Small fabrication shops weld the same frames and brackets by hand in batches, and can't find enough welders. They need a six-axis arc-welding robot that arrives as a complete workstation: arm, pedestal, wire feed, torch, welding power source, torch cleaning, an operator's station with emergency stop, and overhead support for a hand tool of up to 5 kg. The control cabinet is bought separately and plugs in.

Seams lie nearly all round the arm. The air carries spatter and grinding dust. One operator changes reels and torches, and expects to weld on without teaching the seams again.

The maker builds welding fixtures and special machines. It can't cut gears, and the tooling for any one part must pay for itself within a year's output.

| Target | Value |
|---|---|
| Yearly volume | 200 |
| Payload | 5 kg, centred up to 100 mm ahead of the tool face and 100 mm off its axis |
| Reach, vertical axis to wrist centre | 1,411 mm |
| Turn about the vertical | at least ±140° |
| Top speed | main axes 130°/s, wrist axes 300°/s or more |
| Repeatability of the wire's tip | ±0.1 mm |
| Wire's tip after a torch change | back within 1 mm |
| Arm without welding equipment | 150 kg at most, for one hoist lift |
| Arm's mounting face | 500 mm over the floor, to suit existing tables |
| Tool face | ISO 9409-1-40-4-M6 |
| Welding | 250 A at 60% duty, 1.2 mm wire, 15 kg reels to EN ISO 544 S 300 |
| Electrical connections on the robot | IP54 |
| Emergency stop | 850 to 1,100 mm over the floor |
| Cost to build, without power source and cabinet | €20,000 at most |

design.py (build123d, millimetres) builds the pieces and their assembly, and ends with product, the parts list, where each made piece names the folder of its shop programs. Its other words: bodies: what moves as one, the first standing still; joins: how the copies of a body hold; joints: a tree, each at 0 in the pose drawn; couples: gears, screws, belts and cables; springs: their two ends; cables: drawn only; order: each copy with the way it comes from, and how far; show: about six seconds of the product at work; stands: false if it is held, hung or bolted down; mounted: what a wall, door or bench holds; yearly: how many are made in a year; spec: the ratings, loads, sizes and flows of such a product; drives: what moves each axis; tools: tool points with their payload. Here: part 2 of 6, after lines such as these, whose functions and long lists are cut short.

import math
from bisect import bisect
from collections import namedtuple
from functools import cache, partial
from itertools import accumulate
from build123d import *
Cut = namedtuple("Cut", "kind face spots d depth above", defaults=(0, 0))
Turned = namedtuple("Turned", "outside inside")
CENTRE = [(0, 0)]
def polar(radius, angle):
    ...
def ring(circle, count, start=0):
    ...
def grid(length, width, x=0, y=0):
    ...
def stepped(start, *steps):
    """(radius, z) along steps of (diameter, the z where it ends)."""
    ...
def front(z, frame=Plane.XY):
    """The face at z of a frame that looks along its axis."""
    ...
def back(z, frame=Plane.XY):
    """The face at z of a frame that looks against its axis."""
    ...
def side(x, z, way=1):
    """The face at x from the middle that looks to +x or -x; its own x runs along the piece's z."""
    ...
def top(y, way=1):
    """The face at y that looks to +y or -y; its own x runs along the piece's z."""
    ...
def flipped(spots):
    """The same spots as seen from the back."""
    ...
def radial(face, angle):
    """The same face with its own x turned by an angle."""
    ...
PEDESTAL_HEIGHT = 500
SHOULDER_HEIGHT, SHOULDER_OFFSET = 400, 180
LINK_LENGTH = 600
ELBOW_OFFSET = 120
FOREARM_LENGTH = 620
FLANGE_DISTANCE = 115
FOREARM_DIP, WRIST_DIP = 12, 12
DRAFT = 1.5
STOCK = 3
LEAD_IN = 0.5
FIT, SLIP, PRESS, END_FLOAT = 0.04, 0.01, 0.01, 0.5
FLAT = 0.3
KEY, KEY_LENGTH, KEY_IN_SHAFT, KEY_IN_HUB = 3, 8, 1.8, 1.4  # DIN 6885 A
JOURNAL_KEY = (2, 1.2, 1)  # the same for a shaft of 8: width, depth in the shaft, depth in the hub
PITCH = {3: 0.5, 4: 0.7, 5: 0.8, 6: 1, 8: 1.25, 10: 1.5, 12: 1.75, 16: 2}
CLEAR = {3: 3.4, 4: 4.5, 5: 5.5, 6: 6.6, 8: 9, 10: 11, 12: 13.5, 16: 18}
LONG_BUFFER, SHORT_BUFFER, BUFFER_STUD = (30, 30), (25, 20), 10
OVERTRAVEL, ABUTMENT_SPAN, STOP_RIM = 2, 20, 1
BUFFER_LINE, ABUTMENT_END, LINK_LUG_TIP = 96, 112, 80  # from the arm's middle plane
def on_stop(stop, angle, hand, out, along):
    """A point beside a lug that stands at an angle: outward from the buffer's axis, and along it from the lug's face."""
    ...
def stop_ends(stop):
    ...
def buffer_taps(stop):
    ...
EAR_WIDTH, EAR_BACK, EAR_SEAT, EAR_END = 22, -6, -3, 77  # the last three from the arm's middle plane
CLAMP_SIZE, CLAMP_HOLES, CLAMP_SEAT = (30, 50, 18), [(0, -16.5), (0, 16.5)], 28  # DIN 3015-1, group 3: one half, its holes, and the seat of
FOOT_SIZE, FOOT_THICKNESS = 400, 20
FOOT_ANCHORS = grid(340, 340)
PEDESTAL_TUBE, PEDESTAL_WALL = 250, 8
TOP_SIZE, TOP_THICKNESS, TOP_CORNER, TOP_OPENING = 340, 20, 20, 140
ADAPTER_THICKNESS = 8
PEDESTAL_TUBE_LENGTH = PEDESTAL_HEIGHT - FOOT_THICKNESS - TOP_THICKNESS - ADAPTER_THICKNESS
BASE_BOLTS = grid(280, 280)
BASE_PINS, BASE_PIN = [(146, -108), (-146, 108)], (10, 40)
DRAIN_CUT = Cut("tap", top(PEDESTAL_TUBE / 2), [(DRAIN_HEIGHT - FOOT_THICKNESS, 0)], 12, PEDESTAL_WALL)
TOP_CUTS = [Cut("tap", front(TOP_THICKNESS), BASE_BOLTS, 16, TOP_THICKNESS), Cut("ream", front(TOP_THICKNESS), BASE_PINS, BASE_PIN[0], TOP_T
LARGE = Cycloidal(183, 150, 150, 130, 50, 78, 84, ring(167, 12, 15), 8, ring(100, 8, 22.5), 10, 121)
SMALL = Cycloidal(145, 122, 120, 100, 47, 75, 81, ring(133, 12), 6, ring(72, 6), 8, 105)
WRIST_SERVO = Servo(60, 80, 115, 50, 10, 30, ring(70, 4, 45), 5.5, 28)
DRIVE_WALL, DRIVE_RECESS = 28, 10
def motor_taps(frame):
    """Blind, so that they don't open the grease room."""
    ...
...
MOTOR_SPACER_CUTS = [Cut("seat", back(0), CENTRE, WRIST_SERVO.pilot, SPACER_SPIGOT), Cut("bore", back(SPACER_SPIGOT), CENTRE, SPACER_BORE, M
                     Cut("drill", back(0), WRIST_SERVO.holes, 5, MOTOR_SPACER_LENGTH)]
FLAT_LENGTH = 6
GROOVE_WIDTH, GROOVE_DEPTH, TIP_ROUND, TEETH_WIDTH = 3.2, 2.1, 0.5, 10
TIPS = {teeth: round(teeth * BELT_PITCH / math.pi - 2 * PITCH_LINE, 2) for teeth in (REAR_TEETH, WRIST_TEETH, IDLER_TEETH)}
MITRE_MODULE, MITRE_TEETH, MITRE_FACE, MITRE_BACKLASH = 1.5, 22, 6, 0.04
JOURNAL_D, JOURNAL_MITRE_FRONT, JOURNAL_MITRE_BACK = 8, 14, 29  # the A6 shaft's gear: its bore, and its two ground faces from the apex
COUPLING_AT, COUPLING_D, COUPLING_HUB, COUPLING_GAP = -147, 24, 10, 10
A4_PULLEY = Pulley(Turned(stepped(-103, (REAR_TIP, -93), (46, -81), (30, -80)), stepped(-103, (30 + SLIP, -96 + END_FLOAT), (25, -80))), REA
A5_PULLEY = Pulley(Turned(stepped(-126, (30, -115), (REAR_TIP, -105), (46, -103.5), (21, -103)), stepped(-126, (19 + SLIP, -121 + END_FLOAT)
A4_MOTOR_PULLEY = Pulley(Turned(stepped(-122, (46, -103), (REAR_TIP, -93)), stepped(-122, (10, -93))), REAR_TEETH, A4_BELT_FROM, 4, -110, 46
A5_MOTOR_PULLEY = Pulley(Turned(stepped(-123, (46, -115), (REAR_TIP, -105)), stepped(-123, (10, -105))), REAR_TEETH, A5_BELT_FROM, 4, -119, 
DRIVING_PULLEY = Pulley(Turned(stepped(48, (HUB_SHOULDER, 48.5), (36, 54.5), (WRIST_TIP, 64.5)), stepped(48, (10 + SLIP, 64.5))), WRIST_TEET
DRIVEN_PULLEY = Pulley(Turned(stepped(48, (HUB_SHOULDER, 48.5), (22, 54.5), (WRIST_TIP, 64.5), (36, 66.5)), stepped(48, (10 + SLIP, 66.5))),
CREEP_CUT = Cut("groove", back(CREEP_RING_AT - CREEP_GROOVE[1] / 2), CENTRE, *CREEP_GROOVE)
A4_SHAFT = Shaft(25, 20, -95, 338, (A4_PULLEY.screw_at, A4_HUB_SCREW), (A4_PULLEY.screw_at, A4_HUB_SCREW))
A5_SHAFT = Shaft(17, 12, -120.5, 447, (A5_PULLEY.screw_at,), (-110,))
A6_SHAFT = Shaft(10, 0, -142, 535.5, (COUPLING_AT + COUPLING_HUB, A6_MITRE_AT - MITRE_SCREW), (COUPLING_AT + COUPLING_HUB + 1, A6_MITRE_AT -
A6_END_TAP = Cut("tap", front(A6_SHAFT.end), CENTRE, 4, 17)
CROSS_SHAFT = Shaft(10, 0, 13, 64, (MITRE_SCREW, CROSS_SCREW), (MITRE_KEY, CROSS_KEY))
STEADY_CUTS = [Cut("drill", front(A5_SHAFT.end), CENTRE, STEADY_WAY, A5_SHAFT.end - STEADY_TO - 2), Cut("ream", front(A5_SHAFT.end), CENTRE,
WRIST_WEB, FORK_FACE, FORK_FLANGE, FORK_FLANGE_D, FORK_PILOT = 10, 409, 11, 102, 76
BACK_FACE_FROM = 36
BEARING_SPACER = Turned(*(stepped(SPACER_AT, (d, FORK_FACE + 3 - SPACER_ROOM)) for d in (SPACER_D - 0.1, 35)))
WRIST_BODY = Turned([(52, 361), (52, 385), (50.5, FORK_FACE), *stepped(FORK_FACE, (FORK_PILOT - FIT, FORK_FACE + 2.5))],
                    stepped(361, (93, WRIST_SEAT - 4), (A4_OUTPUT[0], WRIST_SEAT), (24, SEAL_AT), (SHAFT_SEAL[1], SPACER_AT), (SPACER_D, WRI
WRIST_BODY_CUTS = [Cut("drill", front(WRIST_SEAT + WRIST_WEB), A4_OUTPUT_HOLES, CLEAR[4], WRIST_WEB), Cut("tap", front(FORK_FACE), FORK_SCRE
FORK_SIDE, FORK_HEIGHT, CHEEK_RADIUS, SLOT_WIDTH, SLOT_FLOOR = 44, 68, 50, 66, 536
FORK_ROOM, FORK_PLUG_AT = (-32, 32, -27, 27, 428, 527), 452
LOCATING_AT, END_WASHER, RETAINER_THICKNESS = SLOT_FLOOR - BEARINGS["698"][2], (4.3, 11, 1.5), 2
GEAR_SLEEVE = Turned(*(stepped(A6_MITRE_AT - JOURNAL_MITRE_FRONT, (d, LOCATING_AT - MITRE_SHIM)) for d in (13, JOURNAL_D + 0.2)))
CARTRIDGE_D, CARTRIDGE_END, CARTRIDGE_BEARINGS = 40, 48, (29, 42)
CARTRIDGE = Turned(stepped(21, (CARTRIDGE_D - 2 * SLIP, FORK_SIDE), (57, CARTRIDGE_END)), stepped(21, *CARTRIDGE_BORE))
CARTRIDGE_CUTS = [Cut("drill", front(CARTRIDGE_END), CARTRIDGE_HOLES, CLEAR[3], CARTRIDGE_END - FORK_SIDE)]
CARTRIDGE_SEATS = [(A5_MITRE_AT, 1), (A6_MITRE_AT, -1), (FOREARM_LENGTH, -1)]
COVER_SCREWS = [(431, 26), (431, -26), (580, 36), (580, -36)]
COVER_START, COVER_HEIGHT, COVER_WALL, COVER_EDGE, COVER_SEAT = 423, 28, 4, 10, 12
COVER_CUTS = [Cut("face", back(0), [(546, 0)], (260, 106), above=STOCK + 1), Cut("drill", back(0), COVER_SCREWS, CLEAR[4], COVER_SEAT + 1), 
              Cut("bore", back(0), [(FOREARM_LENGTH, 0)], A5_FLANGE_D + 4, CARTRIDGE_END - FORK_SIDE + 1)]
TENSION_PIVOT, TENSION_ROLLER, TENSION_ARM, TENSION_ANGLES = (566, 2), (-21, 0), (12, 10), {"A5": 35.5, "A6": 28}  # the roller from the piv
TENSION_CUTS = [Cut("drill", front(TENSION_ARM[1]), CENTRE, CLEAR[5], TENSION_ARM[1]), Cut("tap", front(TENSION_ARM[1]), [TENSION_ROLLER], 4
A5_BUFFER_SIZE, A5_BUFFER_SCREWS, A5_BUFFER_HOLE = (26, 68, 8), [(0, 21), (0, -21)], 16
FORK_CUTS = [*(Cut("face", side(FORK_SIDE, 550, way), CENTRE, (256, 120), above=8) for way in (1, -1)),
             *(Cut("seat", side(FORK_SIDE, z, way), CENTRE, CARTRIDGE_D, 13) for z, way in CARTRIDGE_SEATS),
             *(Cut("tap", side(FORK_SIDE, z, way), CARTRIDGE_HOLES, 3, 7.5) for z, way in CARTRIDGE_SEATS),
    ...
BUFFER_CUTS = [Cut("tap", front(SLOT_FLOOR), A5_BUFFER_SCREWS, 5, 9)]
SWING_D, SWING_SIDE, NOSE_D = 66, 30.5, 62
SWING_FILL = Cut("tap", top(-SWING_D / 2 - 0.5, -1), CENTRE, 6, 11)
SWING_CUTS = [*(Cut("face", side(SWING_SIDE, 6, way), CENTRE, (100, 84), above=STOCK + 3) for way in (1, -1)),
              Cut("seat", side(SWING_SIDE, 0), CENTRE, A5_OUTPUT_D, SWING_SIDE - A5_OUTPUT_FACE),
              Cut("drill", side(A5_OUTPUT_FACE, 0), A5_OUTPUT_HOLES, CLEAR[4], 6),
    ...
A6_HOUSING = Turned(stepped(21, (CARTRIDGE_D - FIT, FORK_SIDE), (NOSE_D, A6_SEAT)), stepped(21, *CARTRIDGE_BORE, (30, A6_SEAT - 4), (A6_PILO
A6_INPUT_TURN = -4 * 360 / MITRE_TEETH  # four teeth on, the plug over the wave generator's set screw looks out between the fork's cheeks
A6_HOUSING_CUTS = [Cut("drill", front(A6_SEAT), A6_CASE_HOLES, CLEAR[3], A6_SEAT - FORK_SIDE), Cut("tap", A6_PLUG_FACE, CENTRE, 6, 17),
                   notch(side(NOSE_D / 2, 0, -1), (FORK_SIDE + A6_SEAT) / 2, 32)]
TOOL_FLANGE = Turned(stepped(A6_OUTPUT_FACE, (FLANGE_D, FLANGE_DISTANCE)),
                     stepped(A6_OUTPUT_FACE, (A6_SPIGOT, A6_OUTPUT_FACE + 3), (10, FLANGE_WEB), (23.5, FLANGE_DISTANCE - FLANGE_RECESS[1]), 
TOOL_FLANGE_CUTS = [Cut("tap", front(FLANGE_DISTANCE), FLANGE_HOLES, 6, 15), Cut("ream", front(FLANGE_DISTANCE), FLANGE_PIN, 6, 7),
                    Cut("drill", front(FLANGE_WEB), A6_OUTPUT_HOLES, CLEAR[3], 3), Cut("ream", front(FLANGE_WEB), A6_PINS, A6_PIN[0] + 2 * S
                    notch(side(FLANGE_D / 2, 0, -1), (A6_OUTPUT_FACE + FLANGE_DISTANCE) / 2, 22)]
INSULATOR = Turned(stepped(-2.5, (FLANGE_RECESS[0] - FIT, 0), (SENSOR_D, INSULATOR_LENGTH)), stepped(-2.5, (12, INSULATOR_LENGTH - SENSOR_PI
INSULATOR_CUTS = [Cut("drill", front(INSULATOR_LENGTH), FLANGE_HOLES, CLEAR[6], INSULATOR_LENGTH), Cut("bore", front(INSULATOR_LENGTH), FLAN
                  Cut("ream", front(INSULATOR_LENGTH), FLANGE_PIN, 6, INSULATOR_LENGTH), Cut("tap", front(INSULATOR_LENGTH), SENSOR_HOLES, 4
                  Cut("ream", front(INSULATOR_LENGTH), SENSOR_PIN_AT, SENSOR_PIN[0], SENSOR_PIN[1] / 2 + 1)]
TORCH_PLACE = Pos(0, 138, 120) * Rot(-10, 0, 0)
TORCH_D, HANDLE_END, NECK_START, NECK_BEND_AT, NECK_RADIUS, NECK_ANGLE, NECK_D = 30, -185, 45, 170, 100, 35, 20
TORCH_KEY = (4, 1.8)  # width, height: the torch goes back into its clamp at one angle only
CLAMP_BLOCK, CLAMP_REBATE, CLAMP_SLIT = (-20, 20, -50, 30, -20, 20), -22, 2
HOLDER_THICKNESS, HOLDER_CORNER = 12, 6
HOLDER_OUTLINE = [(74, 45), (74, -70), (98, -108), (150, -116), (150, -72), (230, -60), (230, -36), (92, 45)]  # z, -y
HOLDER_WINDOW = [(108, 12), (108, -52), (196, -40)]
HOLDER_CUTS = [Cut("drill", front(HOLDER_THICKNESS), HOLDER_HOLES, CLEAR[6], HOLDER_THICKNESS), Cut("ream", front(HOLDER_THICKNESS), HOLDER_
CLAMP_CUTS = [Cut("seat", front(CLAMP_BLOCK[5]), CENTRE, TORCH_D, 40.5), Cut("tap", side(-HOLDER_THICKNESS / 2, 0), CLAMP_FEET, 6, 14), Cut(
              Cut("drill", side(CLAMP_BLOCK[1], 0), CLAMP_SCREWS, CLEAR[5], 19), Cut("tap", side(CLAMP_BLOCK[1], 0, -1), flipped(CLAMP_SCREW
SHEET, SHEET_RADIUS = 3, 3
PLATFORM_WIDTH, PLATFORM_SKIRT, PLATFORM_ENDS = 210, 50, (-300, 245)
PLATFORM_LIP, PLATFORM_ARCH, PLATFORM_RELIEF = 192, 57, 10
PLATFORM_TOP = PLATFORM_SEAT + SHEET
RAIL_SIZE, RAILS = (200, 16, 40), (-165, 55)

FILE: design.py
RAIL_LOWER_SCREWS, RAIL_UPPER_SCREWS = (-55, 55), (-78, 78)
FEEDER_BOTTOM = PLATFORM_TOP + RAIL_SIZE[1]
FLOOR_WIDTH, FLOOR_SIDE, FLOOR_ENDS = 199.7, 28, (-188, 78)
FEEDER_WIDTH, FEEDER_TOP, FEEDER_ENDS, FEEDER_CHAMFER, FEEDER_EDGE, FEEDER_WALL = 206, 300, (-205, 95), 30, 12, 3
FEEDER_SCREWS = [(z, FEEDER_BOTTOM + 18) for z in (-150, 40)]
# The side with the grip is a door, hinged below, for threading the wire. Its sizes count along the arm's y and z, and outward from the cover.
FEEDER_SIDE = Plane.YZ.offset(FEEDER_WIDTH / 2)
DOOR, DOOR_OPENING, DOOR_THICKNESS = (127, 244, -160, 50), (130, 238, -154, 44), 2
HINGE_AT, HINGE_LEAF, HINGE_WIDTH, HINGE_KNUCKLE = (124, 3), 1.5, 20, 5
HINGE_SCREWS, DOOR_SWING = [(139, z) for z in (-135, -55, 25)], 170
GRIP_AT, GRIP_SIZE, GRIP_POCKET, GRIP_DEPTH = (212, -59), (36, 150), (30, 122), 17
GRIP_SCREWS, BOLT_CATCH, BOLT_TRAVEL, BOLT_WIDTH = [(GRIP_AT[0], GRIP_AT[1] + z) for z in (-69, 69)], 4, 6, 36
WIRE_LINE, SUPPLY_INLET = (20, 145), (-60, 114)
CONDUIT_D, FEED_INLET = 9, -146  # the face of the wire drive that takes the conduit's gland
FEED_ROLLS, FEED_ROLL_D = [(z, y) for z in (-25, -85) for y in (WIRE_LINE[1] - 20, WIRE_LINE[1] + 20)], 39.6
WIRE_D = 1.2
PLUG_CORE_D, PLUG_GRIP_D, PLUG_GAP = 22, 42, 3  # the torch plug's live core passes the cover inside its insulating grip
FEED_FEET, VALVE_FEET = [(-120, -22), (10, -22)], [(-132, 62), (-88, 62)]  # z, x
FEED_MOTOR_SCREWS, PRESSURE_PIVOTS = [(-55, 118), (-55, 168)], [(z - 16, y + 28) for z, y in FEED_ROLLS[1::2]]  # z, y
PRESSURE_KNOBS, PIVOT_END = [(z + 16, WIRE_LINE[0]) for z, _ in FEED_ROLLS[1::2]], WIRE_LINE[0] + 15.2  # z, x
EYE_OUTLINE = [(-186, 36), (-186, 72), (-232, 76), (-255, 150), (-385, 150), (-396, 200), (-420, 200), (-420, 115), (-405, 115), (-318, 36)]  # z, y
EYE_TAB, EYE_AT, EYE_D = (-420, 28, 115, 200), (62, 165), 46  # z, x where it ends, y from, y to
EYE_SCREWS = [(-200, 52), (-286, 52)]
EYE_SHEET = 5
INLET_SLOTS = [(WIRE_LINE, 20), (SUPPLY_INLET, 28)]  # open below, so that the cover goes on over conduit and supply lines
TWIN_CLAMP, SUPPLY_CLAMP = [(-282, 61)], (-265, SUPPLY_INLET[0])  # on the skirt (z, y) and on the top (z, x): they pass the link arm when A3 is stretched
SUPPLY_CLAMP_HOLES = [(SUPPLY_CLAMP[0], SUPPLY_CLAMP[1] + v) for _, v in CLAMP_HOLES]

# ---- Wire spool, on the column: z runs outward from its bracket
SPOOL = Plane((120, 127, 443), (0, 1, 0), (1, 0, 0))
BRACKET_THICKNESS, BRACKET_RADIUS, BRACKET_TOE = 6, 9, 72
BRACKET_OUTLINE = [(30, A1_MOTOR_SEAT), (110, A1_MOTOR_SEAT), (110, 310), (165, 425), (165, 478), (90, 478), (30, 340)]  # y, z
CASE_D, CASE_DEPTH, SPOOL_LID_DEPTH, CASE_WALL, CASE_EDGE, CASE_DRAFT = 350, 130, 40, 2.5, 12, 3
LID_LIP, LID_PLAY, LID_WASHER = 10, 0.75, 1.5  # the lid nests over the case's rim
SPOOL_WIDTH = CASE_DEPTH + SPOOL_LID_DEPTH
# The conduit leaves the back of the case upward, on a tangent to the wire. A ferrule on its end takes its pull, and a sleeve keeps it from kinking.
OUTLET, OUTLET_D, OUTLET_SLEEVE = Plane(Rot(0, 0, 55) * Plane((136, -105, 110), (0, 0, 1), (1, 0, 0)).location), 12, 90
CASE_SCREW = [(-17, -43)]
CATCH_SEAT = Plane(Rot(0, 0, 125) * side(CASE_D / 2, CASE_DEPTH).location * Rot(0, -CASE_DRAFT, 0))  # on the case's wall, from its rim
CATCH_SCREWS, CATCH_FOOT, CATCH_WIDTH = [(-66, 0), (-48, 0)], 5.5, 36
BARB_FACE, BARB_END, BARB_TIP = 3, 4, 1  # two lengths from the rim, and the height over the wall
REEL_D, REEL_WIDTH, REEL_BORE, REEL_AT, DRIVE_HOLE = 300, 100, 50.5, 30, [(0, 44.5)]  # EN ISO 544 S 300, at its smallest bore
# The hub turns with the reel. A nut and spring in its nose press it on a friction washer, and stay set when the reel is changed
AXLE_D, AXLE_SHOULDER, DRAG_WASHER, BRAKE_SEAT = 20, 48, 2, 112
SPOOL_HUB_D, SPOOL_HUB_FROM, NOSE_FROM, NOSE_END, NOSE_TIP = 50, REEL_AT - 10, 145, 166, 30
BRAKE_SPRING = {"wire": 2, "outer": 16, "active_coils": 5, "free_length": 35, "fitted_length": 24}  # 130 N, for 1.5 N m of drag
THRUST_WASHER, BRAKE_STUD, DRIVE_PIN = (8.4, 24, 2), 90, (8, 24)
SPRING_AT, STUD_END = BRAKE_SEAT + THRUST_WASHER[2], SPOOL_WIDTH + 12
SPOOL_AXLE = Turned(stepped(0, (24.4, CASE_WALL), (AXLE_SHOULDER, SPOOL_HUB_FROM - DRAG_WASHER), (AXLE_D - 0.2, BRAKE_SEAT - 2)), [])
SPOOL_AXLE_CUTS = [Cut("tap", back(0), CENTRE, 12, 18), Cut("tap", front(BRAKE_SEAT - 2), CENTRE, 8, 21)]
COLLAR_AT, COLLAR_D, COLLAR_WIDTH = REEL_AT + REEL_WIDTH + 3, 76, 12  # the standard's widest reel is 103
SPOOL_HUB = Turned([*stepped(SPOOL_HUB_FROM, (108, REEL_AT), (SPOOL_HUB_D, NOSE_FROM)), (NOSE_TIP / 2, NOSE_END)], stepped(SPOOL_HUB_FROM, (AXLE_D, BRAKE_SEAT), (26, NOSE_END)))
SPOOL_HUB_CUTS = [Cut("ream", front(REEL_AT), DRIVE_HOLE, DRIVE_PIN[0] - 0.05, REEL_AT - SPOOL_HUB_FROM), Cut("drill", side(SPOOL_HUB_D / 2, COLLAR_AT + COLLAR_WIDTH / 2), CENTRE, 6.2, 14)]

# ---- Equipment of the cell, on the floor
STAND_PLATE, STAND_CORNER, POST_WALL = 10, 6, 3
MAST_AT, MAST_FOOT, MAST_TUBE, MAST_HEIGHT, MAST_BEND, MAST_ARM = (-245, 2470), (240, 240), (38, 3), 2290, 120, 450
BALANCER_REACH, BALANCER_DROP, BALANCER_HUB = 400, 190, 40
BUTTON_AT, BUTTON_FOOT, BUTTON_POST = (-1400, 315), (120, 165), (70, 905)
CLEANER_AT, CLEANER_FOOT, CLEANER_POST = (775, 458), (125, 125), (80, 800)
POST_CAP, POST_CAP_SCREWS = (90, 130), [(0, -54), (0, 54)]
BUTTON_BOX_SIZE, CLEANER_SIZE, BALANCER_D = (130, 250, 55), (160, 124, 255), 160
WELDER_AT, WELDER_SIZE, TROLLEY_HEIGHT = (-1262, 1910), (340, 470, 720), 265
CLEANER_SCREWS, PANEL_SCREWS, ROOF_SCREWS = [(-55, 75), (-55, 165)], grid(240, 345, -30, 458), [(-120, 440), (120, 440)]
SUPPLY_SCREWS, HANDLE_SCREWS = [(60, 470), (335, 470)], [(-95, 162), (95, 162)]
SUPPLY_AT, SUPPLY_SIZE, SUPPLY_WAIST, SUPPLY_SEAM, SUPPLY_VENT = (-672, 2240), (332, 395, 825), 455, 605, (240, 215)
SEAM = 2


def anchors(foot):
    return grid(foot[0] - 26, foot[1] - 26)


# ---- Where the links stand
BASE = Pos(0, 0, PEDESTAL_HEIGHT)
LINK = BASE * Pos(0, -SHOULDER_OFFSET, SHOULDER_HEIGHT)
ARM = LINK * Pos(0, 0, LINK_LENGTH) * Rot(FOREARM_DIP, 0, 0) * Pos(0, 0, ELBOW_OFFSET) * Rot(90, 0, 0)
SWING = ARM * Pos(0, 0, FOREARM_LENGTH) * Rot(WRIST_DIP, 0, 0)
TOOL = SWING * Pos(0, 0, FLANGE_DISTANCE)
TORCH = TOOL * TORCH_PLACE
BOX = BASE * JUNCTION.location
REEL = BASE * SPOOL.location
WIRE_OUTLET = REEL * OUTLET.location
MAIN_DRIVES = [BASE * A1_DRIVE.location, BASE * A2_DRIVE.location, ARM * A3_DRIVE.location]
WRIST_DRIVES = [ARM * Pos(*at, WRIST_MOTOR_FACE - behind) for at, behind in zip(WRIST_MOTORS, (0, 0, MOTOR_SPACER_LENGTH))]
CROSS_AXES = [*(ARM * side(0, z, way).location for z, way in CARTRIDGE_SEATS), SWING]
HALF_TOOTH = 180 / MITRE_TEETH
CROSS_SHAFTS = [axis * Rot(0, 0, turn) for axis, turn in zip(CROSS_AXES, (HALF_TOOTH, HALF_TOOTH, -WRIST_DIP + HALF_TOOTH, A6_INPUT_TURN))]
A5_DRIVE = ARM * side(0, FOREARM_LENGTH).location
COUPLING_HUBS = [ARM * Pos(0, 0, COUPLING_AT), ARM * Pos(0, 0, COUPLING_AT) * Rot(180, 0, 0)]
CAPS = [LINK * front(LINK_RIM, hub).location for hub, _ in LINK_HUBS]
GROMMETS = [LINK * Pos(0, 0, z) * front(LINK_RIM, LINK_HUBS[0][0]).location for z in (0, LINK_LENGTH)]
LOOM_CLAMPS = [*(LINK * LINK_PAD_FACE.location * Pos(*pad) for pad in LINK_PADS), ARM * top(PLATFORM_TOP).location * Pos(*SUPPLY_CLAMP)]
SKIRT_CLAMP = ARM * side(PLATFORM_WIDTH / 2, 0, -1).location * Pos(*TWIN_CLAMP[0])
DOOR_SIDE = ARM * FEEDER_SIDE.location
BUTTON_BOX = Pos(*BUTTON_AT, BUTTON_POST[1] + 2 * STAND_PLATE)
CLEANER = Pos(*CLEANER_AT, CLEANER_POST[1] + 2 * STAND_PLATE)
BALANCER = Pos(MAST_AT[0], MAST_AT[1] - BALANCER_REACH, MAST_HEIGHT - BALANCER_DROP)


# ======== Features, used inside a BuildPart

CUT, KEEP = Mode.SUBTRACT, Mode.INTERSECT


def sketched(points, plane, corner=0):
    """A polygon on a plane; corner rounds all its corners, a third number rounds that one."""
    flat = [tuple(p[:2]) for p in points]
    if sum(a[0] * b[1] - b[0] * a[1] for a, b in zip(flat, flat[1:] + flat[:1])) < 0:
        flat.reverse()
    with BuildSketch(plane) as sketch:
        Polygon(*flat, align=None)
        for x, y, *own in points:
            if radius := (own[0] if own else corner):
                fillet(sketch.vertices().sort_by_distance((x, y, 0))[0], radius)
    return sketch.sketch


def spun(profile, at=Plane.XY, mode=Mode.ADD):
    """Revolves (radius, z) about a frame's axis."""
    revolve(sketched(profile, Plane(at.origin, at.x_dir, -at.y_dir)), Axis(at.origin, at.z_dir), mode=mode)


def prism(points, start, end, at=Plane.XY, corner=0, mode=Mode.ADD, taper=0):
    extrude(sketched(points, at.offset(start), corner), abs(end - start), dir=at.z_dir * math.copysign(1, end - start), taper=taper, mode=mode)


def rectangle(x0, x1, y0, y1):
    return [(x0, y0), (x1, y0), (x1, y1), (x0, y1)]


def block(x0, x1, y0, y1, z0, z1, corner=0, mode=Mode.ADD):
    prism(rectangle(x0, x1, y0, y1), z0, z1, corner=corner, mode=mode)


def rod(d, start, end, at=Plane.XY, spots=CENTRE, mode=Mode.ADD):
    with Locations(at.offset((start + end) / 2)), Locations(*spots):
        Cylinder(d / 2, abs(end - start), mode=mode)


def hexagon(across, start, end, at=Plane.XY, mode=Mode.ADD):
    prism(ring(across / math.cos(math.pi / 6), 6), start, end, at, mode=mode)


def moved_to(frame, spot):
    return Plane(frame.from_local_coords(spot), frame.x_dir, frame.z_dir)


def slope(length, angle=DRAFT):
    return abs(length) * math.tan(math.radians(angle))


def drafted(points, start, end, at=Plane.YZ, corner=0, mode=Mode.ADD):
    """An outline on the parting plane, drawn out to both sides with draft."""
    with BuildPart(mode=Mode.PRIVATE) as both:
        for plane, outline, reach in ((at, points, end), (back(0, at), flipped(points), -start)):
            extrude(sketched(outline, plane, corner), reach, taper=DRAFT)
    add(both.part, mode=mode)


def boss(radius, start, parting, end, at, spots=CENTRE, edge=0):
    """A round boss that is widest at the parting."""
    for spot in spots:
        spun([(0, start), (radius - slope(parting - start), start, edge), (radius, parting), (radius - slope(end - parting), end), (0, end)], moved_to(at, spot))


def abutments(stop):
    """The two blocks behind a joint's buffers, drawn out from the parting."""
    grow = slope(stop.height)
    half = stop.buffer[0] / 2 + STOP_RIM + grow
    for angle, hand in stop_ends(stop):
        corners = [on_stop(stop, angle + hand * turn, hand, out, stop.buffer[1] - grow) for turn, out in ((0, -half), (0, half), (ABUTMENT_SPAN, half), (ABUTMENT_SPAN, -half))]
        drafted(corners, EAR_BACK, ABUTMENT_END, stop.frame, corner=6)


def gauge_ear(middle, radius, angle):
    drafted(rectangle(radius - EAR_WIDTH + 2, radius + EAR_WIDTH / 2, -EAR_WIDTH / 2, EAR_WIDTH / 2), EAR_BACK, EAR_END, radial(middle, angle), corner=8)


def seam(outline, z, corner):
    """The joint between two shells of a case."""
    with BuildSketch(front(z)) as band:
        add(sketched(outline, Plane.XY, corner))
        offset(amount=-SEAM, mode=CUT)
    extrude(band.sketch, SEAM, mode=CUT)


def key_size(shaft):
    return JOURNAL_KEY if shaft <= JOURNAL_D else (KEY, KEY_IN_SHAFT, KEY_IN_HUB)


def keyway(bore, start, end):
    """In a hub, opposite its set screw."""
    width, _, depth = key_size(bore)
    block(-bore / 2 - depth, 0, -width / 2, width / 2, start, end, mode=CUT)


def fitted_key(shaft, start, end):
    """The key that a bought shaft comes with."""
    block(KEY_IN_SHAFT - KEY - shaft / 2, 0, -KEY / 2, KEY / 2, start, end)


def tap_drill(d):
    return round(d - PITCH[d] + 0.01, 1)


def hole_profile(cut):
    """Half the section of a round cut; threads are drawn at their major diameter, with the tap's lead and the core hole below them."""
    r, end = cut.d / 2, -cut.depth
    if cut.kind == "seat":
        wall = [(r + LEAD_IN, 0), (r, -LEAD_IN), (r, end)]
    elif cut.kind == "tap":
        core = tap_drill(cut.d) / 2
        wall = [(r, 0), (r, end), (core, end), (core, end - 2 * PITCH[cut.d])]
    else:
        wall = [(r, cut.above), (r, end)]
    return [(0, wall[0][1]), *wall, (0, wall[-1][1])]


def machined(cuts):
    """Takes faces, seats and holes out of the piece."""
    for cut in cuts:
        with BuildPart(mode=Mode.PRIVATE) as tool:
            if cut.kind == "notch":
                half = cut.depth + cut.above
                prism([(-half, cut.above), (half, cut.above), (0, -cut.depth)], -cut.d / 2, cut.d / 2, Plane.YZ)
                for end in (-cut.d / 2, cut.d / 2):
                    spun([(0, cut.above), (half, cut.above), (0, -cut.depth)], moved_to(Plane.XY, (end, 0)))
            elif cut.kind == "slot":
                with BuildSketch():
                    SlotOverall(*cut.d)
                extrude(amount=-cut.depth)
            elif isinstance(cut.d, tuple):
                prism(grid(*cut.d), 0, cut.above, corner=10)
            else:
                spun(hole_profile(cut))
        with Locations(cut.face), Locations(*cut.spots):
            add(tool.part, mode=CUT)


def drill_point(cut):
    """The point of a drilled hole, where it breaks into another room."""
    spun([(0, -cut.depth), (cut.d / 2, -cut.depth), (0, -cut.depth - 0.3 * cut.d)], cut.face, CUT)


def turned_outline(piece):
    """The closed half section of a turned piece, with a lead-in on each outside corner."""
    bore = piece.inside or [(0, piece.outside[0][1]), (0, piece.outside[-1][1])]
    corners, out = [Vector(p) for p in piece.outside + bore[::-1]], []
    for before, p, after in zip(corners[-1:] + corners, corners, corners[1:] + corners[:1]):
        a, b = p - before, after - p
        if p.X and a.normalized().cross(b.normalized()).Z > 0.9 and min(a.length, b.length) > 3 * LEAD_IN:
            out += [p - a.normalized() * LEAD_IN, p + b.normalized() * LEAD_IN]
        else:
            out.append(p)
    return [(p.X, p.Y) for p in out]


def turned(piece, cuts=()):
    with BuildPart() as part:
        spun(turned_outline(piece))
        machined(cuts)
    return part.part


def section(x, y0, y1, z0, z1, n, mid, lean):
    """A link's outline across x. n: 2 is an ellipse, 6 nearly square; both halves lean in from the parting at mid."""
    y, half, edges = (y0 + y1) / 2, (y1 - y0) / 2, []
    for high in (z1 - mid, z0 - mid):
        inward = min(lean * abs(high), 0.6 * half)
        turns = [k * math.pi / 400 for k in range(401)]
        rise = [abs(math.sin(t)) ** (2 / n) if 0 < k < 400 else 0 for k, t in enumerate(turns)]
        fine = [Vector(x, y + (half - inward * r) * math.copysign(abs(math.cos(t)) ** (2 / n), math.cos(t)), mid + high * r) for t, r in zip(turns, rise)]
        run = [0, *accumulate((b - a).length for a, b in zip(fine, fine[1:]))]
        spots = [(bisect(run, s := run[-1] * k / 12) - 1, s) for k in range(1, 12)]
        points = [fine[0], *(fine[i] + (fine[i + 1] - fine[i]) * ((s - run[i]) / (run[i + 1] - run[i])) for i, s in spots), fine[-1]]
        ways = [Vector(0, -inward, way * high).normalized() * (run[-1] / 12) for way in (1, -1)]
        edges.append(Edge.make_spline(points, ways, parameters=list(range(13)), scale=False))
    return Wire(edges)


def rounded(row, depth, how):
    """Rows that close an end: a "barrel" about the joint's axis, or "flat" with an edge radius."""
    x, y0, y1, z0, z1, n, mid = row
    y, out = (y0 + y1) / 2, []
    for f in (0.12, 0.2, 0.3, 0.4, 0.5, 0.6, 0.7, 0.8, 0.87, 0.93, 0.97, 0.99, 1):
        fy, fz, edge = (f, 1 - (1 - f) ** 4 * 1.3, 0) if how == "barrel" else (1, 1, abs(depth) * (1 - f))
        out.append((x + depth * (1 - math.sqrt(1 - f * f)), y + (y0 - y) * fy + edge, y + (y1 - y) * fy - edge, mid + (z0 - mid) * fz + edge, mid + (z1 - mid) * fz - edge, n, mid))
    return out


def even(rows):
    """Rows at even steps, on curves through the given ones that never overshoot them."""
    steps = [math.hypot(b[0] - a[0], max(abs(v - u) for u, v in zip(a[1:5], b[1:5]))) for a, b in zip(rows, rows[1:])]
    rates = [[(v - u) / h for u, v in zip(a, b)] for a, b, h in zip(rows, rows[1:], steps)]
    slopes = [rates[0], *([2 * p * q / (p + q) if p * q > 0 else 0 for p, q in zip(a, b)] for a, b in zip(rates, rates[1:])), rates[-1]]
    out, count = [], min(max(round(sum(steps) / 15), 20), 40)
    for i in range(count):
        s, k = i * sum(steps) / (count - 1), 0
        while k < len(steps) - 1 and s > steps[k]:
            s, k = s - steps[k], k + 1
        t, h = s / steps[k], steps[k]
        out.append([(1 + 2 * t) * (1 - t) ** 2 * a + t * (1 - t) ** 2 * h * p + t * t * (3 - 2 * t) * b + t * t * (t - 1) * h * q for a, b, p, q in zip(rows[k], rows[k + 1], slopes[k], slopes[k + 1])])
    return out


def sculpted(rows, start=None, end=None, mode=Mode.ADD):
    """Lofts a flowing body along z through its rows; start and end, (depth, how), close it."""
    rows = even([*(rounded(rows[0], *start) if start else rows[:1]), *rows[1:-1], *(rounded(rows[-1], -end[0], end[1])[::-1] if end else rows[-1:])])
    near = [(rows[max(k - 1, 0)], rows[min(k + 1, len(rows) - 1)]) for k in range(len(rows))]
    steep = [min(math.hypot(1, max(abs(b[1] - a[1]), abs(b[2] - a[2])) / (b[0] - a[0])), 4) for a, b in near]
    add(Solid.make_loft([ALONG_Z * section(*row, slope(s)) for row, s in zip(rows, steep)]), mode=mode)


def channel(width, web, tips):
    """The section of a sheet folded to a U: the outside of its web and the tips of its flanges are heights."""
    x, inner, outer = width / 2, web + math.copysign(SHEET, tips - web), SHEET_RADIUS + SHEET
    return [(-x, tips), (-x, web, outer), (x, web, outer), (x, tips), (x - SHEET, tips), (x - SHEET, inner, SHEET_RADIUS), (SHEET - x, inner, SHEET_RADIUS), (SHEET - x, tips)]


def plate(size, thickness, corner, holes, cuts=()):
    """A rectangular plate with holes of (diameter, spots)."""
    with BuildPart() as part:
        prism(grid(*size), 0, thickness, corner=corner)
        for d, spots in holes:
            rod(d, 0, thickness, spots=spots, mode=CUT)
        machined(cuts)
    return part.part


def square_tube(size, length, wall):
    with BuildPart() as part:
        prism(grid(size, size), 0, length, corner=2 * wall)
        prism(grid(size - 2 * wall, size - 2 * wall), 0, length, corner=wall, mode=CUT)
    return part.part


# ======== Pedestal and base

def make_pedestal_foot():
    return plate((FOOT_SIZE, FOOT_SIZE), FOOT_THICKNESS, STAND_CORNER, [(CLEAR[16], FOOT_ANCHORS), (TOP_OPENING, CENTRE)])


def make_pedestal_tube():
    with BuildPart() as tube:
        add(square_tube(PEDESTAL_TUBE, PEDESTAL_TUBE_LENGTH, PEDESTAL_WALL))
        machined([DRAIN_CUT])
    return tube.part


def make_pedestal_top():
    return plate((TOP_SIZE, TOP_SIZE), TOP_THICKNESS, TOP_CORNER, [(TOP_OPENING, CENTRE)], TOP_CUTS)


def make_adapter_plate():
    return plate((TOP_SIZE, TOP_SIZE), ADAPTER_THICKNESS, TOP_CORNER, [(CLEAR[16], BASE_BOLTS), (CLEAR[10], BASE_PINS), (TOP_OPENING, CENTRE)])


def base_duct():
    """It runs on as the print of the core that forms its face."""
    with BuildPart() as duct:
        prism(rectangle(-DUCT_WIDTH / 2, DUCT_WIDTH / 2, 60, DUCT_END + 40), -STOCK, DUCT_TOP, corner=14, taper=DRAFT)
    return duct.part


def base_skin():
    """One abutment on the duct's roof carries both buffers of A1."""
    length, half, end = LONG_BUFFER[1] - slope(A1_STOP.height - DUCT_TOP), LONG_BUFFER[0] / 2 + 4, stop_ends(A1_STOP)[1]
    inner, outer = (on_stop(A1_STOP, *end, out, length) for out in (-half, half))
    flank = [(inner[0], DRUM_RADII[1] - DRUM_WALL + 2), inner, outer]
    with BuildPart() as skin:
        prism(grid(BASE_FOOT, BASE_FOOT), -STOCK, BASE_FOOT_HEIGHT, corner=BASE_FOOT_CORNER, taper=DRAFT)
        fillet(skin.faces().sort_by(Axis.Z)[-1].edges(), BASE_FOOT_EDGE)
        spun([(0, -STOCK), (DRUM_RADII[0], -STOCK), (DRUM_RADII[1], DRUM_HEIGHT), (0, DRUM_HEIGHT)])
        add(base_duct())
        prism(flank + [(-x, y) for x, y in flank[::-1]], DUCT_TOP, A1_ABUTMENT_TOP, corner=3, taper=DRAFT)
    return skin.part

def base_trough():
    """The room round the tower in which the harness rolls, with the duct to the junction box"""
    with BuildPart() as room:
        spun([(TOWER_RADIUS + 4, TROUGH_FLOOR, 6), (DRUM_RADII[0] - DRUM_WALL, TROUGH_FLOOR, 6), (DRUM_RADII[1] - DRUM_WALL, DRUM_HEIGHT), (0, DRUM_HEIGHT), (0, TOWER_TOP + STOCK), (TOWER_RADIUS, TOWER_TOP + STOCK)])
        block(-DUCT_WIDTH / 2 + 12, DUCT_WIDTH / 2 - 12, 95, DUCT_END - DUCT_WALL, TROUGH_FLOOR + 2, DUCT_TOP - DUCT_ROOF, corner=6)
        with BuildPart():
            add(split(base_duct(), BOX_SEAT.offset(-BOX_PAD), mode=Mode.PRIVATE))
            prism(grid(BOX_SIZE[0] + 2, BOX_SIZE[1] + 2), -BOX_PAD, STOCK, BOX_SEAT, corner=12, mode=CUT)
        prism(grid(*HAND_HOLE), -DUCT_WALL - BOX_PAD, STOCK, BOX_SEAT, corner=12)
    return room.part


def base_tower_room():
    with BuildPart() as room:
        spun([(0, -STOCK), (TOWER_RADIUS - 4, -STOCK), (TOWER_RADIUS - 8, TOWER_CEILING - 2, 6), (0, TOWER_CEILING - 2)])
    return room.part


def make_base():
    with BuildPart() as base:
        add(base_skin())
        add(base_trough(), mode=CUT)
        add(base_tower_room(), mode=CUT)
        machined(BASE_CUTS + DUCT_CUTS + buffer_taps(A1_STOP))
    return base.part


BOX_RIM = BOX_DEPTH + STOCK
BOX_MOUTH = [size + 2 * slope(BOX_RIM) for size in BOX_SIZE]


def box_skin():
    with BuildPart() as skin:
        prism(grid(*BOX_MOUTH), 0, BOX_RIM + STOCK, back(BOX_RIM), corner=LID_CORNER, taper=DRAFT)
    return skin.part


def box_opening(wall):
    """The box's mouth, with its corners cut off for the lid's screws."""
    x, y = (size / 2 - wall for size in BOX_MOUTH)
    quarter = [(x, y - BOX_CORNER), (x - BOX_CORNER, y)]
    half = quarter + [(-u, v) for u, v in quarter[::-1]]
    return half + flipped(half)[::-1]


def box_room():
    with BuildPart() as room:
        prism(box_opening(BOX_WALL), 0, BOX_RIM - BOX_FLOOR, back(BOX_RIM), corner=8, taper=DRAFT)
        fillet(room.edges().group_by(Axis.Z)[0], 2)
    return room.part


def make_junction_box():
    with BuildPart() as box:
        add(box_skin())
        add(box_room(), mode=CUT)
        machined(BOX_CUTS)
    return box.part


def make_box_gasket():
    with BuildPart() as gasket:
        add(plate(BOX_SIZE, GASKET, 12, [(BOX_STOP[1], BOX_SCREWS)]))
        prism(grid(*HAND_HOLE), 0, GASKET, corner=12, mode=CUT)
    return gasket.part


def make_lid_gasket():
    with BuildPart() as gasket:
        add(plate(LID_SIZE, GASKET, LID_CORNER, [(LID_STOP[1], LID_SCREWS)]))
        prism(box_opening(BOX_WALL + 1), 0, GASKET, corner=8, mode=CUT)
    return gasket.part


def make_connector_plate():
    with BuildPart() as lid:
        add(plate(LID_SIZE, LID_THICKNESS, LID_CORNER, [(CLEAR[5], LID_SCREWS + PLATE_EARTH), (CLEAR[4], POWER_SCREWS), (ROUND_SOCKET_D + 0.5, ROUND_SOCKETS)]))
        prism(grid(*POWER_CUTOUT, *POWER_AT), 0, LID_THICKNESS, corner=2, mode=CUT)
    return lid.part


def make_resolver_board():
    return plate(BOARD_SIZE, BOARD_THICKNESS, 0, [(3.2, BOARD_HOLES)])


# ======== Column

def cup(radius, depth, frame, beyond=50):
    """The cored hollow in which a main motor sits."""
    with BuildPart() as room:
        spun([(0, -STOCK), (radius, -STOCK, 3), (radius, -depth), (radius - slope(beyond, 1.2), -depth - beyond), (0, -depth - beyond)], frame)
    return room.part


def column_skin():
    underside = PLATE_UNDERSIDE - PLATE_STOCK
    with BuildPart() as column:
        for radius, height in ((PLATE_RADIUS, PLATE_TOP), (BOSS_RADIUS, A1_MOTOR_SEAT + 4)):
            with BuildPart():
                drafted(rectangle(-radius - 9, radius + 9, underside, height), -radius - 1, radius + 1)
                rod(2 * radius, underside - 1, height + 1, mode=KEEP)
        drafted(rectangle(*SPOOL_PAD[1:], PLATE_UNDERSIDE, A1_MOTOR_SEAT + 4), -8, SPOOL_PAD[0])
        sculpted(NECK_ROWS)
        drafted(STOP_LUG, -STOP_LUG_WIDTH / 2, STOP_LUG_WIDTH / 2, corner=5)
        boss(SHOULDER_RADIUS, -CUP_DEPTH, A2_MOTOR_X, DRIVE_WALL + STOCK, A2_DRIVE, edge=4)
        abutments(A2_STOP)
        gauge_ear(A2_MIDDLE, *A2_GAUGE)
    return column.part


def make_column():
    with BuildPart() as column:
        add(column_skin())
        add(cup(CUP_RADIUS, CUP_DEPTH, A2_DRIVE), mode=CUT)
        machined([*COLUMN_CUTS, motor_taps(A1_DRIVE), *buffer_taps(A2_STOP)])
    return column.part


def make_guard_tube():
    return turned(GUARD_TUBE, GUARD_CUTS)


def hood_body(inset):
    x0, x1, y0, y1 = HOOD_PLAN
    with BuildPart() as body:
        prism(rectangle(x0 + inset, x1 - inset, y0 + inset, y1 - inset), HOOD_RIM, HOOD_TOP - inset, corner=HOOD_CORNER - inset, taper=DRAFT)
        fillet(body.edges().group_by(Axis.Z)[-1], HOOD_CROWN - inset)
    return body.part


def hood_skin():
    with BuildPart() as skin:
        add(hood_body(0))
        boss(13, A1_MOTOR_SEAT - STOCK, HOOD_RIM, A1_MOTOR_SEAT + HOOD_FOOT + HOOD_EAR_STOCK, Plane.XY, HOOD_SCREWS)
    return skin.part


def hood_room():
    """The hollow over the motor, open to the shoulder's barrel and to the cables."""
    with BuildPart() as room:
        rod(2 * SHOULDER_RADIUS + 4, -120, 60, A2_DRIVE)
        block(-80, 80, -150, HOOD_FRONT, PLATE_TOP, SHOULDER_HEIGHT + 5)
        block(*HOOD_NOTCH)
        add(hood_body(0), mode=KEEP)
        add(hood_body(HOOD_WALL))
    return room.part


def make_motor_hood():
    with BuildPart() as hood:
        add(hood_skin())
        add(hood_room(), mode=CUT)
        for way in (1, -1):
            prism(rectangle(way * HOOD_SEAT_FROM, way * BOSS_RADIUS, *HOOD_PLAN[2:]), 0, STOCK, front(A1_MOTOR_SEAT + HOOD_FOOT), mode=CUT)
        machined(HOOD_CUTS)
    return hood.part


# ======== Link arm

def link_skin():
    with BuildPart() as skin:
        sculpted(LINK_ROWS, (-LINK_ROWS[0][0], "barrel"), (LINK_ROWS[-1][0] - LINK_LENGTH, "barrel"))
        for hub, reducer in LINK_HUBS:
            boss(hub_d(reducer) / 2 + 0.7, LINK_FACE - STOCK, LINK_PARTING, LINK_RIM + STOCK, hub)
        for hub, stop, angle, _ in LINK_LUGS:
            grow = slope(LINK_PARTING - BUFFER_LINE)
            half = stop.buffer[0] / 2 + STOP_RIM + grow
            corners = [on_stop(stop, angle, hand, out, grow) for hand, out in ((1, -half), (1, half), (-1, half), (-1, -half))]
            drafted(corners, LINK_LUG_TIP - STOCK - LINK_PARTING, 2, front(LINK_PARTING, hub), corner=4)
        for pad in LINK_PADS:
            drafted(grid(*LINK_PAD, *pad), -2, STOCK - LINK_PAD_FACE.origin.X - LINK_PARTING, side(LINK_PARTING, 0, -1), corner=6)
    return skin.part


def link_room():
    with BuildPart() as room:
        sculpted(LINK_ROOM)
        for hub, reducer in LINK_HUBS:
            rod(hub_room_d(reducer), LINK_FACE + OUTPUT_RECESS + HUB_FLOOR + 2, LINK_RIM + STOCK, hub)
    return room.part


def make_link_arm():
    with BuildPart() as link:
        add(link_skin())
        add(link_room(), mode=CUT)
        machined(LINK_CUTS + LUG_CUTS + HUB_BOLT_SEATS + HUB_BOLT_HOLES + HUB_DRAINS)
    return link.part


def hub_cap(reducer, turn=0):
    with BuildSketch() as hole:
        Circle(CAP_HOLE / 2)
        Rectangle(CAP_FLATS, 2 * CAP_HOLE, rotation=turn, mode=KEEP)
    with BuildPart() as cap:
        with BuildSketch():
            Circle(hub_d(reducer) / 2)
            add(hole.sketch, mode=CUT)
            with Locations(*cap_screws(reducer)):
                Circle(CLEAR[5] / 2, mode=CUT)
        extrude(amount=CAP_THICKNESS)
    return cap.part


def make_shoulder_cap():
    return hub_cap(LARGE)


def make_elbow_cap():
    return hub_cap(SMALL, FOREARM_DIP)


# ======== Arm housing and wrist drive

def gearbox_outline(inset=0):
    return rectangle(GEARBOX_X[0] + inset, GEARBOX_X[1] - inset, inset - GEARBOX_HEIGHT / 2, GEARBOX_HEIGHT / 2 - inset)


def arm_skin():
    with BuildPart() as skin:
        drafted(rectangle(-GEARBOX_HEIGHT / 2 - 2, GEARBOX_HEIGHT / 2 + 2, GEARBOX_FACE - 5, GEARBOX_FRONT + 2), *GEARBOX_X)
        fillet([edge for edge in skin.edges() if abs(edge.tangent_at().Z) > 0.99 and abs(edge.center().X) > 1], GEARBOX_CORNER)
        sculpted(ARM_ROWS)
        boss(ELBOW_RADIUS, -ELBOW_CUP_DEPTH, A3_MOTOR_X, DRIVE_WALL + STOCK, A3_DRIVE, edge=3)
        abutments(A3_STOP)
        gauge_ear(A3_MIDDLE, *A3_GAUGE)
        for z in PLATFORM_PADS:
            drafted(rectangle(20, PLATFORM_SEAT + STOCK, z - PAD_SIZE[0] / 2, z + PAD_SIZE[0] / 2), -PAD_SIZE[1] / 2, PAD_SIZE[1] / 2)
    return skin.part


def arm_room():
    """The forearm's hollow, the belt room and the cored bores that join them"""
    with BuildPart() as room:
        sculpted(ARM_ROOM)
        rod(2 * ELBOW_RADIUS + 1, -100, 40, A3_DRIVE, mode=CUT)
        with BuildPart(mode=CUT):
            abutments(A3_STOP)
        with BuildPart():
            prism(gearbox_outline(ARM_WALL), GEARBOX_FACE - 8, BELT_ROOM_FLOOR + 1, corner=6)
            rod(18, GEARBOX_FACE - 8, BELT_ROOM_FLOOR + 1, spots=MOTOR_PLATE_SCREWS + MOTOR_PLATE_PINS, mode=CUT)
            rod(58, BELT_ROOM_FLOOR - 2, BELT_ROOM_FLOOR + 1, mode=CUT)
        rod(41, BELT_ROOM_FLOOR - 5, -60)
        rod(A4_PILOT[0] - 2 * STOCK, 330, ARM_NOSE + STOCK)
    return room.part


def make_arm_housing():
    with BuildPart() as arm:
        add(arm_skin())
        add(arm_room(), mode=CUT)
        add(cup(ELBOW_CUP_RADIUS, ELBOW_CUP_DEPTH, A3_DRIVE), mode=CUT)
        machined([*ARM_CUTS, motor_taps(A3_DRIVE), *A3_FILL_CUTS, *A3_GAUGE_CUTS, *buffer_taps(A3_STOP)])
        drill_point(A3_FILL_CUTS[0])
    return arm.part


def make_belt_hatch():
    return plate(HATCH_SIZE, HATCH_THICKNESS, 6, [(CLEAR[4], HATCH_SCREWS)])


def make_motor_plate():
    with BuildPart() as part:
        prism(gearbox_outline(), 0, MOTOR_PLATE_THICKNESS, corner=GEARBOX_CORNER)
        machined(MOTOR_PLATE_CUTS)
    return part.part


def make_motor_spacer():
    with BuildPart() as part:
        prism(grid(WRIST_SERVO.square, WRIST_SERVO.square), 0, MOTOR_SPACER_LENGTH)
        rod(WRIST_SERVO.pilot - FIT / 2, MOTOR_SPACER_LENGTH, MOTOR_SPACER_LENGTH + SPACER_SPIGOT)
        chamfer(part.edges().group_by(Axis.Z)[-1], LEAD_IN)
        machined(MOTOR_SPACER_CUTS)
    return part.part


def shaft_d(shaft, z):
    return shaft.journal[0] if shaft.journal and z > shaft.journal[1] else shaft.d


def shaft_outline(shaft):
    steps = [(shaft.d, shaft.journal[1]), (shaft.journal[0], shaft.end - LEAD_IN)] if shaft.journal else [(shaft.d, shaft.end - LEAD_IN)]
    return [(shaft.d / 2 - LEAD_IN, shaft.start), *stepped(shaft.start + LEAD_IN, *steps), (steps[-1][0] / 2 - LEAD_IN, shaft.end)]


def key_seats(shaft):
    seats = [(z, shaft_d(shaft, z), *key_size(shaft_d(shaft, z))) for z in shaft.keys]
    return [Cut("slot", side(d / 2, 0, -1), [(z, 0)], (KEY_LENGTH, width), depth) for z, d, width, depth, _ in seats]


def drive_shaft(shaft, cuts=()):
    """A ground shaft or tube with a seat for each key and a flat under each set screw."""
    with BuildPart() as part:
        spun([(0, shaft.start), *shaft_outline(shaft), (0, shaft.end)])
        if shaft.bore:
            rod(shaft.bore, shaft.start, shaft.end, mode=CUT)
        for z in shaft.flats:
            block(shaft_d(shaft, z) / 2 - FLAT, shaft.d, -shaft.d, shaft.d, z - FLAT_LENGTH / 2, z + FLAT_LENGTH / 2, mode=CUT)
        machined([*key_seats(shaft), *cuts])
        for cut in cuts:
            if cut.kind != "tap":
                drill_point(cut)
    return part.part


def make_a4_shaft():
    return drive_shaft(A4_SHAFT)


def make_a5_shaft():
    return drive_shaft(A5_SHAFT, STEADY_CUTS)


def make_a6_shaft():
    return drive_shaft(A6_SHAFT, [A6_END_TAP])


def make_gear_sleeve():
    with BuildPart() as sleeve:
        spun(GEAR_SLEEVE.outside + GEAR_SLEEVE.inside[::-1])
    return sleeve.part


def make_cross_shaft():
    return drive_shaft(CROSS_SHAFT)


def tip_radius(teeth):
    return TIPS[teeth] / 2


def pulley_bore(pulley):
    return 2 * min(r for r, _ in pulley.blank.inside)


def set_screw_cut(pulley):
    return Cut("tap", side(pulley.hub / 2, pulley.screw_at), CENTRE, pulley.screw, (pulley.hub - pulley_bore(pulley)) / 2 + 2)


def groove_flank(teeth, inset=0):
    """Half an HTD groove, or a path inset from it: where the tip's round begins, where it meets the root's arc, and the bottom."""
    root, rim, apart = tip_radius(teeth) - GROOVE_DEPTH + GROOVE_WIDTH / 2, tip_radius(teeth) - TIP_ROUND + SLIP, GROOVE_WIDTH / 2 + TIP_ROUND
    x = (rim ** 2 - apart ** 2 + root ** 2) / (2 * root)
    centre, radius = Vector(x, math.sqrt(rim ** 2 - x ** 2)), TIP_ROUND + inset
    return [(p.X, p.Y) for p in (centre * (1 + radius / rim), centre + (Vector(root, 0) - centre) * (radius / apart), Vector(root - GROOVE_WIDTH / 2 + inset, 0))]


def belt_grooves(teeth, start):
    tip, flank, bottom = groove_flank(teeth)
    other_tip, other_flank = flipped([tip, flank])
    with BuildSketch(mode=Mode.PRIVATE) as groove:
        with BuildLine():
            RadiusArc(tip, flank, TIP_ROUND)
            ThreePointArc(flank, bottom, other_flank)
            RadiusArc(other_flank, other_tip, TIP_ROUND)
            Polyline(other_tip, (tip[0] + 1, -tip[1]), (tip[0] + 1, tip[1]), tip)
        make_face()
    with BuildSketch(front(start)) as grooves, PolarLocations(0, teeth):
        add(groove.sketch)
    extrude(grooves.sketch, TEETH_WIDTH, dir=(0, 0, 1), mode=CUT)


def toothed_pulley(pulley, cuts=()):
    with BuildPart() as part:
        spun(turned_outline(pulley.blank))
        belt_grooves(pulley.teeth, pulley.teeth_from)
        keyway(pulley_bore(pulley), pulley.blank.inside[0][1], pulley.blank.inside[-1][1])
        machined([set_screw_cut(pulley), *cuts])
    return part.part


def make_a4_pulley():
    return toothed_pulley(A4_PULLEY, [CREEP_CUT])


def make_a5_pulley():
    return toothed_pulley(A5_PULLEY)


def make_a4_motor_pulley():
    return toothed_pulley(A4_MOTOR_PULLEY)


def make_a5_motor_pulley():
    return toothed_pulley(A5_MOTOR_PULLEY)


def make_driving_pulley():
    return toothed_pulley(DRIVING_PULLEY)


def make_driven_pulley():
    return toothed_pulley(DRIVEN_PULLEY)


# ======== Wrist

def make_wrist_body():
    return turned(WRIST_BODY, WRIST_BODY_CUTS)


def make_bearing_spacer():
    return turned(BEARING_SPACER)


def cheek_outline(plane, start, inset=0, corner=0):
    """The fork from the side: straight along its gear room, then widening to the round end about A5."""
    low, radius = FORK_HEIGHT / 2 - inset, CHEEK_RADIUS - inset
    x, y = polar(radius, 98)
    with BuildSketch(plane) as outline:
        with BuildLine():
            Polyline((FOREARM_LENGTH + x, y), (SLOT_FLOOR - 10, low), (start + inset, low), (start + inset, -low), (SLOT_FLOOR - 10, -low), (FOREARM_LENGTH + x, -y))
            ThreePointArc((FOREARM_LENGTH + x, -y), (FOREARM_LENGTH + radius, 0), (FOREARM_LENGTH + x, y))
        make_face()
        fillet(outline.vertices().group_by(Axis.X)[1], 100)
        if corner:
            fillet(outline.vertices().group_by(Axis.X)[0], corner)
    return outline.sketch


def fork_skin():
    wide, slot, end = FORK_SIDE + STOCK, SLOT_WIDTH / 2, FOREARM_LENGTH + CHEEK_RADIUS + 5
    plan = [(FORK_FACE + 2, wide), (end, wide), (end, slot), (SLOT_FLOOR + STOCK, slot)]
    with BuildPart() as skin:
        drafted(plan + flipped(plan)[::-1], -CHEEK_RADIUS - 1, CHEEK_RADIUS + 1, top(0))
        extrude(cheek_outline(side(0, 0), FORK_FACE), wide + 1, both=True, mode=KEEP)
        with BuildPart():
            rod(FORK_FLANGE_D, FORK_FACE - STOCK - 1, SLOT_FLOOR)
            drafted(rectangle(FORK_FACE - STOCK, COVER_START - 0.2, -FORK_FLANGE_D, FORK_FLANGE_D), -FORK_FLANGE_D, FORK_FLANGE_D, top(0), mode=KEEP)
    return skin.part


def fork_room():
    with BuildPart() as room:
        block(*FORK_ROOM, corner=12)
        rod(CARTRIDGE_D - 2 * STOCK, FORK_FACE - STOCK, FORK_ROOM[4])
        for z, way in CARTRIDGE_SEATS[:2]:
            rod(CARTRIDGE_D - 2 * STOCK, 0, FORK_SIDE + STOCK, side(0, z, way))
    return room.part


def make_wrist_fork():
    with BuildPart() as fork:
        add(fork_skin())
        add(fork_room(), mode=CUT)
        for way in (1, -1):
            block(-FORK_SIDE, FORK_SIDE, way * BACK_FACE_FROM, way * FORK_FLANGE_D, FORK_FACE + FORK_FLANGE, COVER_START, mode=CUT)
        machined(FORK_CUTS + BUFFER_CUTS)
    return fork.part


def make_bearing_cartridge():
    return turned(CARTRIDGE, CARTRIDGE_CUTS)


def tension_arm_blank():
    with BuildPart() as blank:
        with BuildSketch():
            SlotCenterPoint(Vector(TENSION_ROLLER) / 2, TENSION_ROLLER, TENSION_ARM[0])
        extrude(amount=TENSION_ARM[1])
    return blank.part


def make_tension_arm():
    """Swings a toothed idler into a wrist belt from inside, so that the belt is never bent backward, and is clamped there by its pivot screw."""
    with BuildPart() as arm:
        add(tension_arm_blank())
        machined(TENSION_CUTS)
    return arm.part


def belt_cover_body(inset):
    with BuildPart() as body:
        outline = cheek_outline(front(-STOCK), COVER_START, inset, COVER_EDGE + 2 - inset).face()
        extrude(outline if outline.normal_at().Z > 0 else -outline, COVER_HEIGHT + STOCK - inset, taper=DRAFT)
        fillet(body.edges().group_by(Axis.Z)[-1], COVER_EDGE - inset)
        if inset:
            rod(13, -STOCK, COVER_HEIGHT, spots=COVER_SCREWS, mode=CUT)
    return body.part


def make_belt_cover():
    with BuildPart() as cover:
        add(belt_cover_body(0))
        add(belt_cover_body(COVER_WALL), mode=CUT)
        machined(COVER_CUTS)
    return cover.part


def make_bearing_retainer():
    return plate(A5_BUFFER_SIZE[:2], RETAINER_THICKNESS, 3, [(CLEAR[5], A5_BUFFER_SCREWS), (A5_BUFFER_HOLE, CENTRE)])


def make_wrist_buffer():
    return plate(A5_BUFFER_SIZE[:2], A5_BUFFER_SIZE[2], 3, [(8.2, A5_BUFFER_SCREWS), (A5_BUFFER_HOLE, CENTRE)])

def swing_casting():
    with BuildPart() as swing:
        boss(SWING_D / 2 + 0.5, -SWING_SIDE - STOCK, 0, SWING_SIDE + STOCK, Plane.YZ)
        spun([(0, 0), (NOSE_D / 2, 0), (NOSE_D / 2, FORK_SIDE + 2), (0, FORK_SIDE + 5)])
    return swing.part


def make_swing_housing():
    with BuildPart() as swing:
        add(swing_casting())
        machined([*SWING_CUTS, SWING_FILL])
    return swing.part


def make_a6_housing():
    return turned(A6_HOUSING, A6_HOUSING_CUTS)


def make_tool_flange():
    return turned(TOOL_FLANGE, TOOL_FLANGE_CUTS)


# ======== Torch mount

def make_insulating_adapter():
    return turned(INSULATOR, INSULATOR_CUTS)


def holder_blank():
    with BuildPart() as blank:
        prism(HOLDER_OUTLINE, 0, HOLDER_THICKNESS, corner=HOLDER_CORNER)
        prism(HOLDER_WINDOW, 0, HOLDER_THICKNESS, corner=HOLDER_CORNER, mode=CUT)
    return blank.part


def make_torch_holder():
    with BuildPart() as holder:
        add(holder_blank())
        machined(HOLDER_CUTS)
    return holder.part


def make_torch_clamp():
    x0, x1, y0, y1, z0, z1 = CLAMP_BLOCK
    with BuildPart() as clamp:
        block(*CLAMP_BLOCK)
        block(-HOLDER_THICKNESS / 2, x1, y0, CLAMP_REBATE, z0, z1, mode=CUT)
        block(-CLAMP_SLIT / 2, CLAMP_SLIT / 2, 0, y1, z0, z1, mode=CUT)
        block(-TORCH_KEY[0] / 2, TORCH_KEY[0] / 2, -TORCH_D / 2 - TORCH_KEY[1], 0, z0, z1, mode=CUT)
        machined(CLAMP_CUTS)
    return clamp.part


# ======== Wire feeder and spool

def rail_spots(across):
    return [(z, x) for z in RAILS for x in across]


def make_feeder_platform():
    (rear, fore), hem = PLATFORM_ENDS, PLATFORM_TOP - PLATFORM_SKIRT
    with BuildPart() as platform:
        prism(channel(PLATFORM_WIDTH, PLATFORM_TOP, hem), rear, fore - PLATFORM_RELIEF)
        prism([(0, PLATFORM_TOP), (fore, PLATFORM_TOP, SHEET_RADIUS + SHEET), (fore, hem), (fore - SHEET, hem), (fore - SHEET, PLATFORM_SEAT, SHEET_RADIUS), (0, PLATFORM_SEAT)],
              -PLATFORM_LIP / 2, PLATFORM_LIP / 2, side(0, 0, -1))
        rod(2 * PLATFORM_ARCH, fore - SHEET, fore, mode=CUT)
        rod(CLEAR[8], -SHEET, 0, top(PLATFORM_TOP), PLATFORM_SCREWS, CUT)
        rod(CLEAR[6], -SHEET, 0, top(PLATFORM_TOP), rail_spots(RAIL_LOWER_SCREWS), CUT)
        rod(CLEAR[6], -SHEET, 0, side(PLATFORM_WIDTH / 2, 0), flipped(EYE_SCREWS), CUT)
        rod(CLEAR[8], -SHEET, 0, side(PLATFORM_WIDTH / 2, 0, -1), TWIN_CLAMP, CUT)
        rod(CLEAR[6], -SHEET, 0, top(PLATFORM_TOP), SUPPLY_CLAMP_HOLES, CUT)
    return platform.part


def make_conduit_bracket():
    x, (z, tab_end, low, high) = PLATFORM_WIDTH / 2, EYE_TAB
    fold = [(EYE_OUTLINE[0][0], x), (EYE_OUTLINE[0][0], x + EYE_SHEET), (z, x + EYE_SHEET, 2 * EYE_SHEET), (z, tab_end), (z + EYE_SHEET, tab_end), (z + EYE_SHEET, x, EYE_SHEET)]
    with BuildPart() as bracket:
        prism(fold, 0, high, top(0))
        prism(flipped(EYE_OUTLINE), 0, x + EYE_SHEET, side(0, 0), mode=KEEP)
        rod(EYE_D, z, z + EYE_SHEET, spots=[EYE_AT], mode=CUT)
        rod(CLEAR[6], 0, EYE_SHEET, side(x, 0), flipped(EYE_SCREWS), CUT)
    return bracket.part


def rail_cuts():
    return [Cut("tap", top(RAIL_SIZE[1]), [(0, x) for x in RAIL_LOWER_SCREWS + RAIL_UPPER_SCREWS], 6, RAIL_SIZE[1])]
